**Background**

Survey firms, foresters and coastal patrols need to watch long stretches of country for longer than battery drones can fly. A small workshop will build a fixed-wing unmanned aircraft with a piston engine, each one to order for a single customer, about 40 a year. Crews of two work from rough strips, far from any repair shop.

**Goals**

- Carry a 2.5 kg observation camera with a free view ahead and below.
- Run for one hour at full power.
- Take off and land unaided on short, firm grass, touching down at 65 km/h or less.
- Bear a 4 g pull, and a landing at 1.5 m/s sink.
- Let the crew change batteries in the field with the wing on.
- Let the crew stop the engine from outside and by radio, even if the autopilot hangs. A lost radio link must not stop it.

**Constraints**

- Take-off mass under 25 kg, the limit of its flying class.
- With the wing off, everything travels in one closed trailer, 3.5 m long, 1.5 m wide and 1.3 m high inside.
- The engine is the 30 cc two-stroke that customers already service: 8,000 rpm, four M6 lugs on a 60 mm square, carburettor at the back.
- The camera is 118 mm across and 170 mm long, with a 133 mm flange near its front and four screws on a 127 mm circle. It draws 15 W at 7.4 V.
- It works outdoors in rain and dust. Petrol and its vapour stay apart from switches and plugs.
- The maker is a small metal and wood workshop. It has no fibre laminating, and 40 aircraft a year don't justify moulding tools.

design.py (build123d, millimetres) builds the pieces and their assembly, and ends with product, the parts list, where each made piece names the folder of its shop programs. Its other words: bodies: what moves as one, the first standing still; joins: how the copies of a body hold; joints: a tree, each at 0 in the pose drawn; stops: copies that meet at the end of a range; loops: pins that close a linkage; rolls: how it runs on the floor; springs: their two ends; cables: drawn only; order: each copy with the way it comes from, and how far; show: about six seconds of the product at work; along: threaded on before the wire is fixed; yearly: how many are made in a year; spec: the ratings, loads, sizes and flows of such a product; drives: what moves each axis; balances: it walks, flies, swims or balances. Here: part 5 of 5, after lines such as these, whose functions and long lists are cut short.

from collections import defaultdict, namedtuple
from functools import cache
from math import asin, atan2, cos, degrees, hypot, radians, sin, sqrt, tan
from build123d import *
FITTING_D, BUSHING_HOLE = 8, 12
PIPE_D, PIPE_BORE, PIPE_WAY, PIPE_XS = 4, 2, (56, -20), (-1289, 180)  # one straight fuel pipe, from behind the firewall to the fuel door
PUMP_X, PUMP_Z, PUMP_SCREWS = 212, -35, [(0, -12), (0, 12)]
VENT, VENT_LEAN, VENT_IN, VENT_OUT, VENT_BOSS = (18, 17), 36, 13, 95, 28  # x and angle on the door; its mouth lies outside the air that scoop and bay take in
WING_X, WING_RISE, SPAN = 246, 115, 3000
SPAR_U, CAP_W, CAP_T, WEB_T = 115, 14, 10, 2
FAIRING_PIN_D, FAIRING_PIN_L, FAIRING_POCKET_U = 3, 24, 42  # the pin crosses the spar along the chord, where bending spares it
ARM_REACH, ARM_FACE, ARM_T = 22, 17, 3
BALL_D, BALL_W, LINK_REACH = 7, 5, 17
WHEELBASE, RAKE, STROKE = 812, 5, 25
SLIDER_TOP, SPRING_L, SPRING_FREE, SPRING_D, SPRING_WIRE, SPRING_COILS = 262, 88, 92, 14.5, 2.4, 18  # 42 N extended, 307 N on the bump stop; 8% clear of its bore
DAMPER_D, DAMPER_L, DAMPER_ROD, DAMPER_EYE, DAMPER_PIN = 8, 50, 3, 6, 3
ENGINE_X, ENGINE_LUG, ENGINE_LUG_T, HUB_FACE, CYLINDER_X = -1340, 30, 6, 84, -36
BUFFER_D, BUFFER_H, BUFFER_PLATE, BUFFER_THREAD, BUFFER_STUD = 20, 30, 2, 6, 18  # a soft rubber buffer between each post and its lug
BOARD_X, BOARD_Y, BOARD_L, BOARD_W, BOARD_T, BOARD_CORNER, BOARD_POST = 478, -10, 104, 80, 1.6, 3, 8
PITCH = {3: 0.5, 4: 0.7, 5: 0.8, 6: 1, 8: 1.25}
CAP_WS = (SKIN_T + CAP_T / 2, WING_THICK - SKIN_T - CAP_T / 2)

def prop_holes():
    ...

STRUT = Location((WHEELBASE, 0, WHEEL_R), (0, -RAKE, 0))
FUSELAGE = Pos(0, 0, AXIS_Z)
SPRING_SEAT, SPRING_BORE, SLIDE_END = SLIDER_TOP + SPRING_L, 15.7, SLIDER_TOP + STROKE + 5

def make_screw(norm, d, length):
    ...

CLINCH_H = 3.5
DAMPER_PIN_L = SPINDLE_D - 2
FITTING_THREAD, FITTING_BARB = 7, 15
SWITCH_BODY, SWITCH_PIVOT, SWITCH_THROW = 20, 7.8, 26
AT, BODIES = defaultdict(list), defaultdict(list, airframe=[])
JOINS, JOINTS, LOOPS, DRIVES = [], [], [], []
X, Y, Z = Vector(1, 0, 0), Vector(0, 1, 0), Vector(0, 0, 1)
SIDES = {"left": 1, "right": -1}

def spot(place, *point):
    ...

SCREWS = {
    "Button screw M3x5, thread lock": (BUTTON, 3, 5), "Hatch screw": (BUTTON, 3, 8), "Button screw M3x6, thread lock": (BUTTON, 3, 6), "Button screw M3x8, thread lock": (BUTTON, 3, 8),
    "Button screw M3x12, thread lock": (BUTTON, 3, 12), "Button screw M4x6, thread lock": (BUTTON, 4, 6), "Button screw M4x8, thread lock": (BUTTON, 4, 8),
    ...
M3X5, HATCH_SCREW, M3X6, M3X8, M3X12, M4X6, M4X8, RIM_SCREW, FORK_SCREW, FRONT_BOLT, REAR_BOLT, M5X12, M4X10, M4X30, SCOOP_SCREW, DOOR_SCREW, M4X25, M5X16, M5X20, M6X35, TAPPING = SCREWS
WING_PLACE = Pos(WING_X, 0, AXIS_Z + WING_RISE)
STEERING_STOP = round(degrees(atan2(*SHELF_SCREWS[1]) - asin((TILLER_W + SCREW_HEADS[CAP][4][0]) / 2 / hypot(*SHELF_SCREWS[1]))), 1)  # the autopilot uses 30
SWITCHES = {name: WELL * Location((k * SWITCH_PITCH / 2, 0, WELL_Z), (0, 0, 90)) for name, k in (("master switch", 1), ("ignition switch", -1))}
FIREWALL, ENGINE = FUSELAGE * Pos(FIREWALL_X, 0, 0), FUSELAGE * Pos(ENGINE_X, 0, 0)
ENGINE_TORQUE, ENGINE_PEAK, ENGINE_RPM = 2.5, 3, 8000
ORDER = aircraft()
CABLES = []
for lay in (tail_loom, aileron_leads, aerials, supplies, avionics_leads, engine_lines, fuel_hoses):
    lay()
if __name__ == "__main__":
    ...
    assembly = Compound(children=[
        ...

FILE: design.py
        *[at * make_screw(*SCREWS[SCOOP_SCREW]) for at in AT[SCOOP_SCREW]],  # Scoop screw
        *[at * make_screw(*SCREWS[FRONT_BOLT]) for at in AT[FRONT_BOLT]],  # Front wing bolt, locking patch
        *[at * make_screw(*SCREWS[REAR_BOLT]) for at in AT[REAR_BOLT]],  # Rear wing bolt, locking patch
        *[at * make_screw(*SCREWS[M3X12]) for at in AT[M3X12]],  # Button screw M3x12, thread lock
    ])


def made(material, finish, *names):
    return {name: {"folder": name.lower().replace(" ", "_"), "material": material, "finish": finish} for name in names}


def bought(sold_as, material, finish, grams, *threads):
    return {"bought": sold_as, "material": material, "finish": finish, "grams": grams, **({"threads": list(threads)} if threads else {})}


def thread(male, d, start, end, pitch=None):
    return {"male": male, "d": d, "pitch": pitch or PITCH[d], "from": start, "to": end}


PAINT, BRIGHT, BLACK = "#2b2523 paint", "aluminium", "black plastic"
ALLOY, SHEET = "aluminium 6061-T6", "aluminium 5052-H32"
SERVO = "hobby servo standard 60 g, digital, 7.4 V, with potentiometer, 2 N m"
PETROL_ENGINE = "model-aircraft motor: two-stroke petrol engine 30 cc, 2.1 kW, with carburettor, muffler and Hall sensor"
HINGE_POINT, BALL_LINK, DAMPER = "pinned hinge point 5 mm with barbed legs", "ball link M3", "oil damper 8 x 50, stroke 28, 250 N at 1.5 m/s both ways"
TANK, TOGGLE = "petrol tank 2 litres with stopper, weighted pickup and three pipes", "sealed on-off toggle switch with a short lever, 12 mm bush, 25 A 12 V DC"
WHEEL_BEARING = "BEARING 608-2RS"  # deep groove, a rubber seal on each side
BUFFER = "rubber buffer mount 20 x 30 M6, two studs 18 mm, chloroprene 40 shore a"
ARM_THREAD = thread(False, 3, (ARM_REACH, 0, ARM_FACE), (ARM_REACH, 0, ARM_FACE - ARM_T))
FITTING_SCREW = thread(True, FITTING_D, (0, 0, 0), (0, 0, -FITTING_THREAD), 1.25)
PIECES = {
    **made(SHEET, PAINT, "Main tube", "Front tube"),
    **made(ALLOY, PAINT, "Coupler"),
    **made("ABS", PAINT, "Hatch"),
    **made(SHEET, BRIGHT, "Hatch doubler", "Door doubler", "Fork"),
    **made(SHEET, "#9a7a48 anodised aluminium", "Rim half"),
    **made(ALLOY, "#9a7a48 anodised aluminium", "Wheel hub"),
    **made(ALLOY, BRIGHT, "Main frame", "Wing bracket", "Nose frame", "Tail socket", "Tail spar", "Firewall", "Engine post", "Propeller washer", "Front wing sleeve",
           "Rear wing sleeve", "Gear saddle", "Wheel spacer", "Bearing spacer", "Crown", "Collar", "Torque link", "Steering block",
           "Bulkhead", "Servo shelf", "Steering arm"),
    **made("aluminium 7075-T6", BRIGHT, "Gear yoke", "Main leg", "Strut"),
    **made(ALLOY, PAINT, "Aileron horn", "Tail flap horn"),
    **made("stainless steel 303", "stainless steel", "Slider"),
    **made("alloy steel 42CrMo4", "zinc steel", "Main axle", "Nose axle"),
    **made("acetal (POM)", "white plastic", "Slider guide"),
    **made("spring steel", "steel", "Strut spring"),
    **made("PA12", PAINT, "Nose", "Root fairing", "Switch panel", "Servo frame", "Probe pylon", "Cooling scoop", "Fuel door"),
    **made("PA12", "#4b4644 paint", "Fin cap"),
    **made("PA12", BLACK, "Tray foot", "Servo seat", "Battery tray", "Mast", "Ring frame", "Bay wall", "Bay frame", "Bay cover"),
    **made("plywood", PAINT, "Left upper wing skin", "Right upper wing skin", "Left lower wing skin", "Right lower wing skin", "Aileron skin", "Aileron slotted skin",
           "Tail skin", "Left tail servo skin", "Right tail servo skin", "Tail flap skin", "Tail flap slotted skin"),
    **made("plywood", "plywood", "Main tray", "Root rib", "Wing rib", "Nose rib", "Inner rib", "Outer rib", "Wing tip rib", "Spar web", "Aileron rib", "Tail rib"),
    **made("plywood", "#6b6562 paint", "Tail tip rib", "Tail flap rib"),
    **made("spruce", PAINT, "Wing leading edge", "Tail leading edge", "Wing hinge spar", "Tail hinge spar", "Aileron spar", "Tail flap spar"),
    **made("spruce", "spruce", "Spar cap", "Lower inner cap", "Upper inner cap", "Shear block", "Wing trailing edge", "Wing hinge block", "Tail hinge block", "Stringer",
           "Lower wing stringer", "Upper wing stringer"),
    **made("foam", "#dfe6ea plastic", "Aileron core", "Tail flap core"),
    **made("foam", BLACK, "Cushion", "Avionics pad", "Hatch gasket", "Bay gasket", "Door gasket", "Tank liner"),
    **made("FR4", "green", "Carrier board"),
    **{name: {"bought": f"{norm} {'' if name == TAPPING else 'M'}{d}x{length}", "finish": "stainless steel" if name in (RIM_SCREW, FRONT_BOLT, REAR_BOLT, FORK_SCREW, M5X20)
              else "blackened steel"} for name, (norm, d, length) in SCREWS.items()},
    "Axle washer": {"bought": "ISO7089 M8"},
    "Axle nut": {"bought": "ISO10511 M8"},
    "Scoop nut": {"bought": "ISO10511 M3"},
    "Damper pin": {"bought": f"ISO2338 {DAMPER_PIN}x{DAMPER_PIN_L}"},
    "Fairing pin": {"bought": f"ISO2338 {FAIRING_PIN_D}x{FAIRING_PIN_L}"},
    "Crown key": bought("parallel key DIN6885 A 3 x 3 x 16, steel C45", "steel C45", "steel", 1.1),
    "Engine nut": {"bought": f"ISO10511 M{BUFFER_THREAD}"},
    "Jam nut": {"bought": "ISO4032 M3"},
    "Clinch nut": bought("self-clinching lock nut M3 with nylon insert, for 1.5 mm sheet", "zinc steel", "zinc steel", 0.7, thread(False, 3, (0, 0, 1.4), (0, 0, -CLINCH_H))),
    "Pushrod": {"bought": "ROD M3x60"},
    "Throttle rod": {"bought": "ROD M3x30"},
    "Steering rod": {"bought": "ROD M3x40"},
    "Bearing inner ring": bought(WHEEL_BEARING, "bearing steel 100Cr6", "steel", 4),
    "Bearing outer ring": bought(WHEEL_BEARING, "bearing steel 100Cr6", "steel", 8),
    "Shoulder screw, thread lock": bought("shoulder screw 4 x 6, M3, 12.9", "alloy steel 12.9", "blackened steel", 1.7, thread(True, 3, (0, 0, -1.5), (0, 0, -7))),
    "Steering bush": bought("flanged sintered bush 20 x 26 x 20, flange 32 x 3", "sintered bronze SINT-A50, oil-soaked", "bronze", 34),
    "Thrust washer": bought("shim ring 20 x 28 x 1, steel, DIN 988", "steel strip, cold rolled", "steel", 2.4),
    "Slide bush": bought("wrapped composite bush 16 x 18 x 15", "mild steel strip with sintered bronze and PTFE lining", "tin-plated steel", 6),
    "Bump stop": bought("ring bump stop 16 x 25 x 5", "rubber PU, 80 shore a", "#c9c6c0 plastic", 1.8),
    "Damper body": bought(DAMPER, "stainless steel", "stainless steel", 17),
    "Damper rod": bought(DAMPER, "stainless steel", "stainless steel", 4, thread(True, 4, (0, 0, 0), (0, 0, -8))),
    "Stop screw, thread lock": bought("socket cap screw M5 x 16 with dog point 3.5 x 6, 12.9, zinc flake ISO 10683", "alloy steel 12.9", "zinc flake steel", 3.6, thread(True, 5, (0, 0, 0), (0, 0, -10))),
    "Tyre": bought("foam-filled rubber tyre 190 x 42", "rubber", "#1d1b1a rubber", 230),
    "Servo": bought(SERVO, "pa6, glass-filled", "#8d8a88 plastic", 58.8),
    "Servo output": bought(SERVO, "aluminium", "black", 3.2, ARM_THREAD),
    "Steering servo": bought(SERVO + ", with servo saver", "pa6, glass-filled", "#8d8a88 plastic", 58.8),
    "Servo saver": bought(SERVO + ", with servo saver", "aluminium", "black", 7, ARM_THREAD),
    "Ball link": bought(BALL_LINK, "PA6", BLACK, 0.6, thread(False, 3, (LINK_REACH, 0, 0), (LINK_REACH - 10, 0, 0))),
    "Link ball": bought(BALL_LINK, "brass", "brass", 1),
    "Hinge fork": bought(HINGE_POINT, "PA6", BLACK, 0.4),
    "Hinge tongue": bought(HINGE_POINT, "PA6", BLACK, 0.3),
    "Engine": bought(PETROL_ENGINE, "aluminium", "dark grey", 690),
    "Crankshaft": bought(PETROL_ENGINE, "steel", "blackened steel", 190, *[thread(False, 4, (-HUB_FACE, y, z), (9.5 - HUB_FACE, y, z)) for y, z in prop_holes()]),
    "Throttle lever": bought(PETROL_ENGINE, "steel", "steel", 6, thread(False, 3, (ARM_REACH, 0, 0), (ARM_REACH, 0, -ARM_T))),
    "Muffler": bought(PETROL_ENGINE, "aluminium", "dark grey", 70),
    "Plug cap": bought(PETROL_ENGINE, "steel", "steel", 24),
    "Propeller": bought("carbon pusher propeller 19 x 8 inch, two blades", "carbon fibre", "#161414 plastic", 85),
    "Buffer plate": bought(BUFFER, "zinc steel", "zinc steel", 8.6, thread(True, BUFFER_THREAD, (0, 0, 0), (0, 0, BUFFER_STUD))),
    "Buffer rubber": bought(BUFFER, "rubber CR, 40 shore a", "black rubber", 10),
    "Ignition unit": bought("capacitor ignition unit 7.4 V 1 A, screened, with speed output", "aluminium", "aluminium", 120),
    "Fuel tank": bought(TANK, "HDPE", "white plastic", 150),
    "Tank stopper": bought(TANK, "rubber FKM", "black rubber", 25),
    "Fuel pump": bought("petrol pump 7.4 V 4 W with filter and pressure regulator", "aluminium", "aluminium", 60,
                        *[thread(False, 3, (x, y, 0), (x, y, 6)) for x, y in PUMP_SCREWS]),
    "Duct seal": bought("slit sealing insert of a cable gland, 10.5 x 8, six ways of 3 mm", "rubber NBR", "black rubber", 0.5),
    "Filler valve": bought("self-closing petrol filler valve 8 mm", "aluminium", "black", 6, FITTING_SCREW),
    "Fuel pipe": bought(f"polyamide fuel pipe 4 x 1, DIN 73378, {PIPE_XS[1] - PIPE_XS[0]} long", "PA12", BLACK, 14),
    "Vent pipe": bought(f"polyamide fuel pipe 4 x 1, DIN 73378, {VENT_IN + VENT_OUT} long", "PA12", BLACK, 1),
    "Frame seal": bought("bead of two-part polysulphide fuel-tank sealant, 4.3 ml", "polysulphide resin", PAINT, 6.5),
    "Fitting nut, thread lock": {"bought": "ISO4035 M8"},
    "Battery strap": {**bought("hook-and-loop strap 20 x 500 with buckle", "webbing", "black fabric", 10), "flexible": True},
    "Main battery": bought("lithium-ion pack 7.4 V 28 Ah with protection board and thermistor", "lithium-ion cells", "blue plastic", 1200),
    "Ignition battery": bought("lithium-ion pack 7.4 V 7 Ah with protection board and thermistor", "lithium-ion cells", "blue plastic", 330),
    "Autopilot": bought("autopilot 5 V 2.5 W with inertial and pressure sensors", "ABS", BLACK, 45),
    "Receiver": bought("radio-control receiver 2.4 GHz, 5 V 0.4 W", "ABS", BLACK, 15),
    "Telemetry radio": bought("telemetry radio 868 MHz, 5 V 1 W", "ABS", BLACK, 24),
    "Kill switch": bought("optically isolated kill switch for a receiver channel, 7.4 V 5 A, closed by the stop command, open without pulses", "ABS", BLACK, 10),
    "Satellite unit": bought("satellite positioning unit with compass, 5 V 0.5 W", "ABS", BLACK, 32),
    "Camera": bought("stabilised long-zoom observation camera 118 x 170 with recorder and 5.8 GHz video transmitter, 7.4 V 15 W", "aluminium", BLACK, 2500),
    "Video aerial": bought("stub antenna 5.8 GHz, circularly polarised, with 8 mm bulkhead mount", "ABS", BLACK, 9, FITTING_SCREW),
    "Air-speed probe": bought("pitot-static tube with digital pressure sensor, 5 V 0.05 W", "aluminium", "black", 12),
    "Board standoff": bought("hexagon standoff M3 x 8, female-female, 5.5 across flats, brass", "brass", "brass", 1.4,
                             *[thread(False, 3, (0, 0, z), (0, 0, BOARD_POST / 2)) for z in (0, BOARD_POST)]),
    "Toggle switch": bought(TOGGLE, "thermoset plastic", BLACK, 21, thread(True, 12, (0, 0, 0.5), (0, 0, 12), 1)),
    "Switch lever": bought(TOGGLE, "brass", "chrome", 5.5),
    "Push-on receptacle": bought("insulated push-on receptacle 6.3 x 0.8, a spring clip for 2.5 mm2, 25 A", "brass", "blue plastic", 1),
    "Switch nut, thread lock": bought("panel nut M12 x 1", "brass", "nickel plated", 1, thread(False, 12, (0, 0, 0), (0, 0, 2), 1)),
    "Cable bushing": {**bought("nylon snap bushing for a 12 mm hole", "PA6", BLACK, 0.4), "flexible": True},
    "Blanking plug": {**bought("nylon snap plug for a 12 mm hole", "PA6", BLACK, 0.5), "flexible": True},
    "Firewall bushing": {**bought("nylon snap bushing for a 12 mm hole in a 1.5 mm wall", "PA6", BLACK, 0.5), "flexible": True},
    "Split bushing": {**bought("split nylon snap bushing for a 12 mm hole", "PA6", BLACK, 0.5), "flexible": True},
    "Wing socket": bought("keyed three-pin panel socket with latching plug, 3 A", "PA6", BLACK, 2),
    "Receiver aerial": bought("printed dipole antenna 2.4 GHz, 45 x 8, with coaxial lead", "FR4", BLACK, 1),
    "Telemetry aerial": bought("printed dipole antenna 868 MHz, 100 x 8, with coaxial lead", "FR4", BLACK, 2),
    "Seam tape": {**bought("self-adhesive black PVC tape 19 x 0.2", "PVC", "#2b2523 plastic", 2), "flexible": True},
    "Tail tie": {**bought("cable tie 530 x 4.8", "PA6", "white plastic", 3), "flexible": True},
}

product = {
    "name": "Fixed-wing pusher UAV aircraft with piston engine",
    "yearly": 40,
    "balances": True,
    "pieces": PIECES,
    "bodies": dict(BODIES),
    "joins": JOINS,
    "joints": JOINTS,
    "loops": LOOPS,
    "stops": [{"joint": "nose spring", "at": 0, "between": ["Slider-1", "Stop screw, thread lock-1"]}, {"joint": "nose spring", "at": STROKE, "between": ["Bump stop-1", "Collar-1"]},
              *[{"joint": "steering", "at": side * STEERING_STOP, "between": ["Steering arm-1", f"{M4X10}-{k}"]} for k, side in enumerate((1, -1), 1)]],
    "springs": [{"copy": "Strut spring-1", "from": ["nose spring", spot(STRUT, 0, 0, SLIDER_TOP)], "to": ["steering", spot(STRUT, 0, 0, SPRING_SEAT)]}],
    "drives": DRIVES,
    "rolls": {"along": X, "wheels": [[name, next(copy for copy in BODIES[name] if copy.startswith("Tyre"))] for name in ("left wheel", "right wheel", "nose wheel")]},
    "cables": CABLES,
    "order": ORDER,
    "show": [
        {"move": {name: SWITCH_THROW for name in SWITCHES}, "seconds": 0.4},
        {"move": {"left aileron": 20, "right aileron": -12, "rudder": 25, "steering": 30, "left elevator": -20, "right elevator": -20, "propeller": 360, "throttle": -37.5}, "seconds": 1},
        {"move": {"left aileron": -12, "right aileron": 20, "rudder": -25, "steering": -30, "left elevator": 20, "right elevator": 20, "propeller": 1080}, "seconds": 1.5},
        {"move": {"left aileron": 0, "right aileron": 0, "rudder": 0, "steering": 0, "left elevator": 0, "right elevator": 0, "propeller": 1800, "throttle": 37.5}, "seconds": 1},
        {"move": {"roll": 300, "propeller": 3240, "nose spring": 6}, "seconds": 1.2},
        {"move": {"roll": 900, "propeller": 5400, "nose spring": 0, "left elevator": 12, "right elevator": 12}, "seconds": 1.3},
    ],
    "spec": {
        "grams": 17500,  # dry
        "volts": 7.4, "run_hours": 1, "rpm": ENGINE_RPM, "use": "aircraft, outdoor",
        "size": [None, SPAN, None],
        "flows": [{"of": "petrol", "bar": 0.3, "in": spot(FUSELAGE, PIPE_XS[1] - 1, *PIPE_WAY), "out": spot(FUSELAGE, PIPE_XS[0] + 1, *PIPE_WAY), "bore": PIPE_BORE}],
        "loads": [  # the lift of each wing half in a pull of 4 g at 19 kg, and the static thrust
            *[{"on": "Spar cap-1", "newtons": 373, "way": Z, "at": spot(WING_PLACE, -SPAR_U, side * SPAN / 4, CAP_WS[0])} for side in SIDES.values()],
            {"on": "Propeller-1", "newtons": 95, "way": X, "at": spot(ENGINE, -HUB_FACE, 0, 0)},
        ],
    },
}
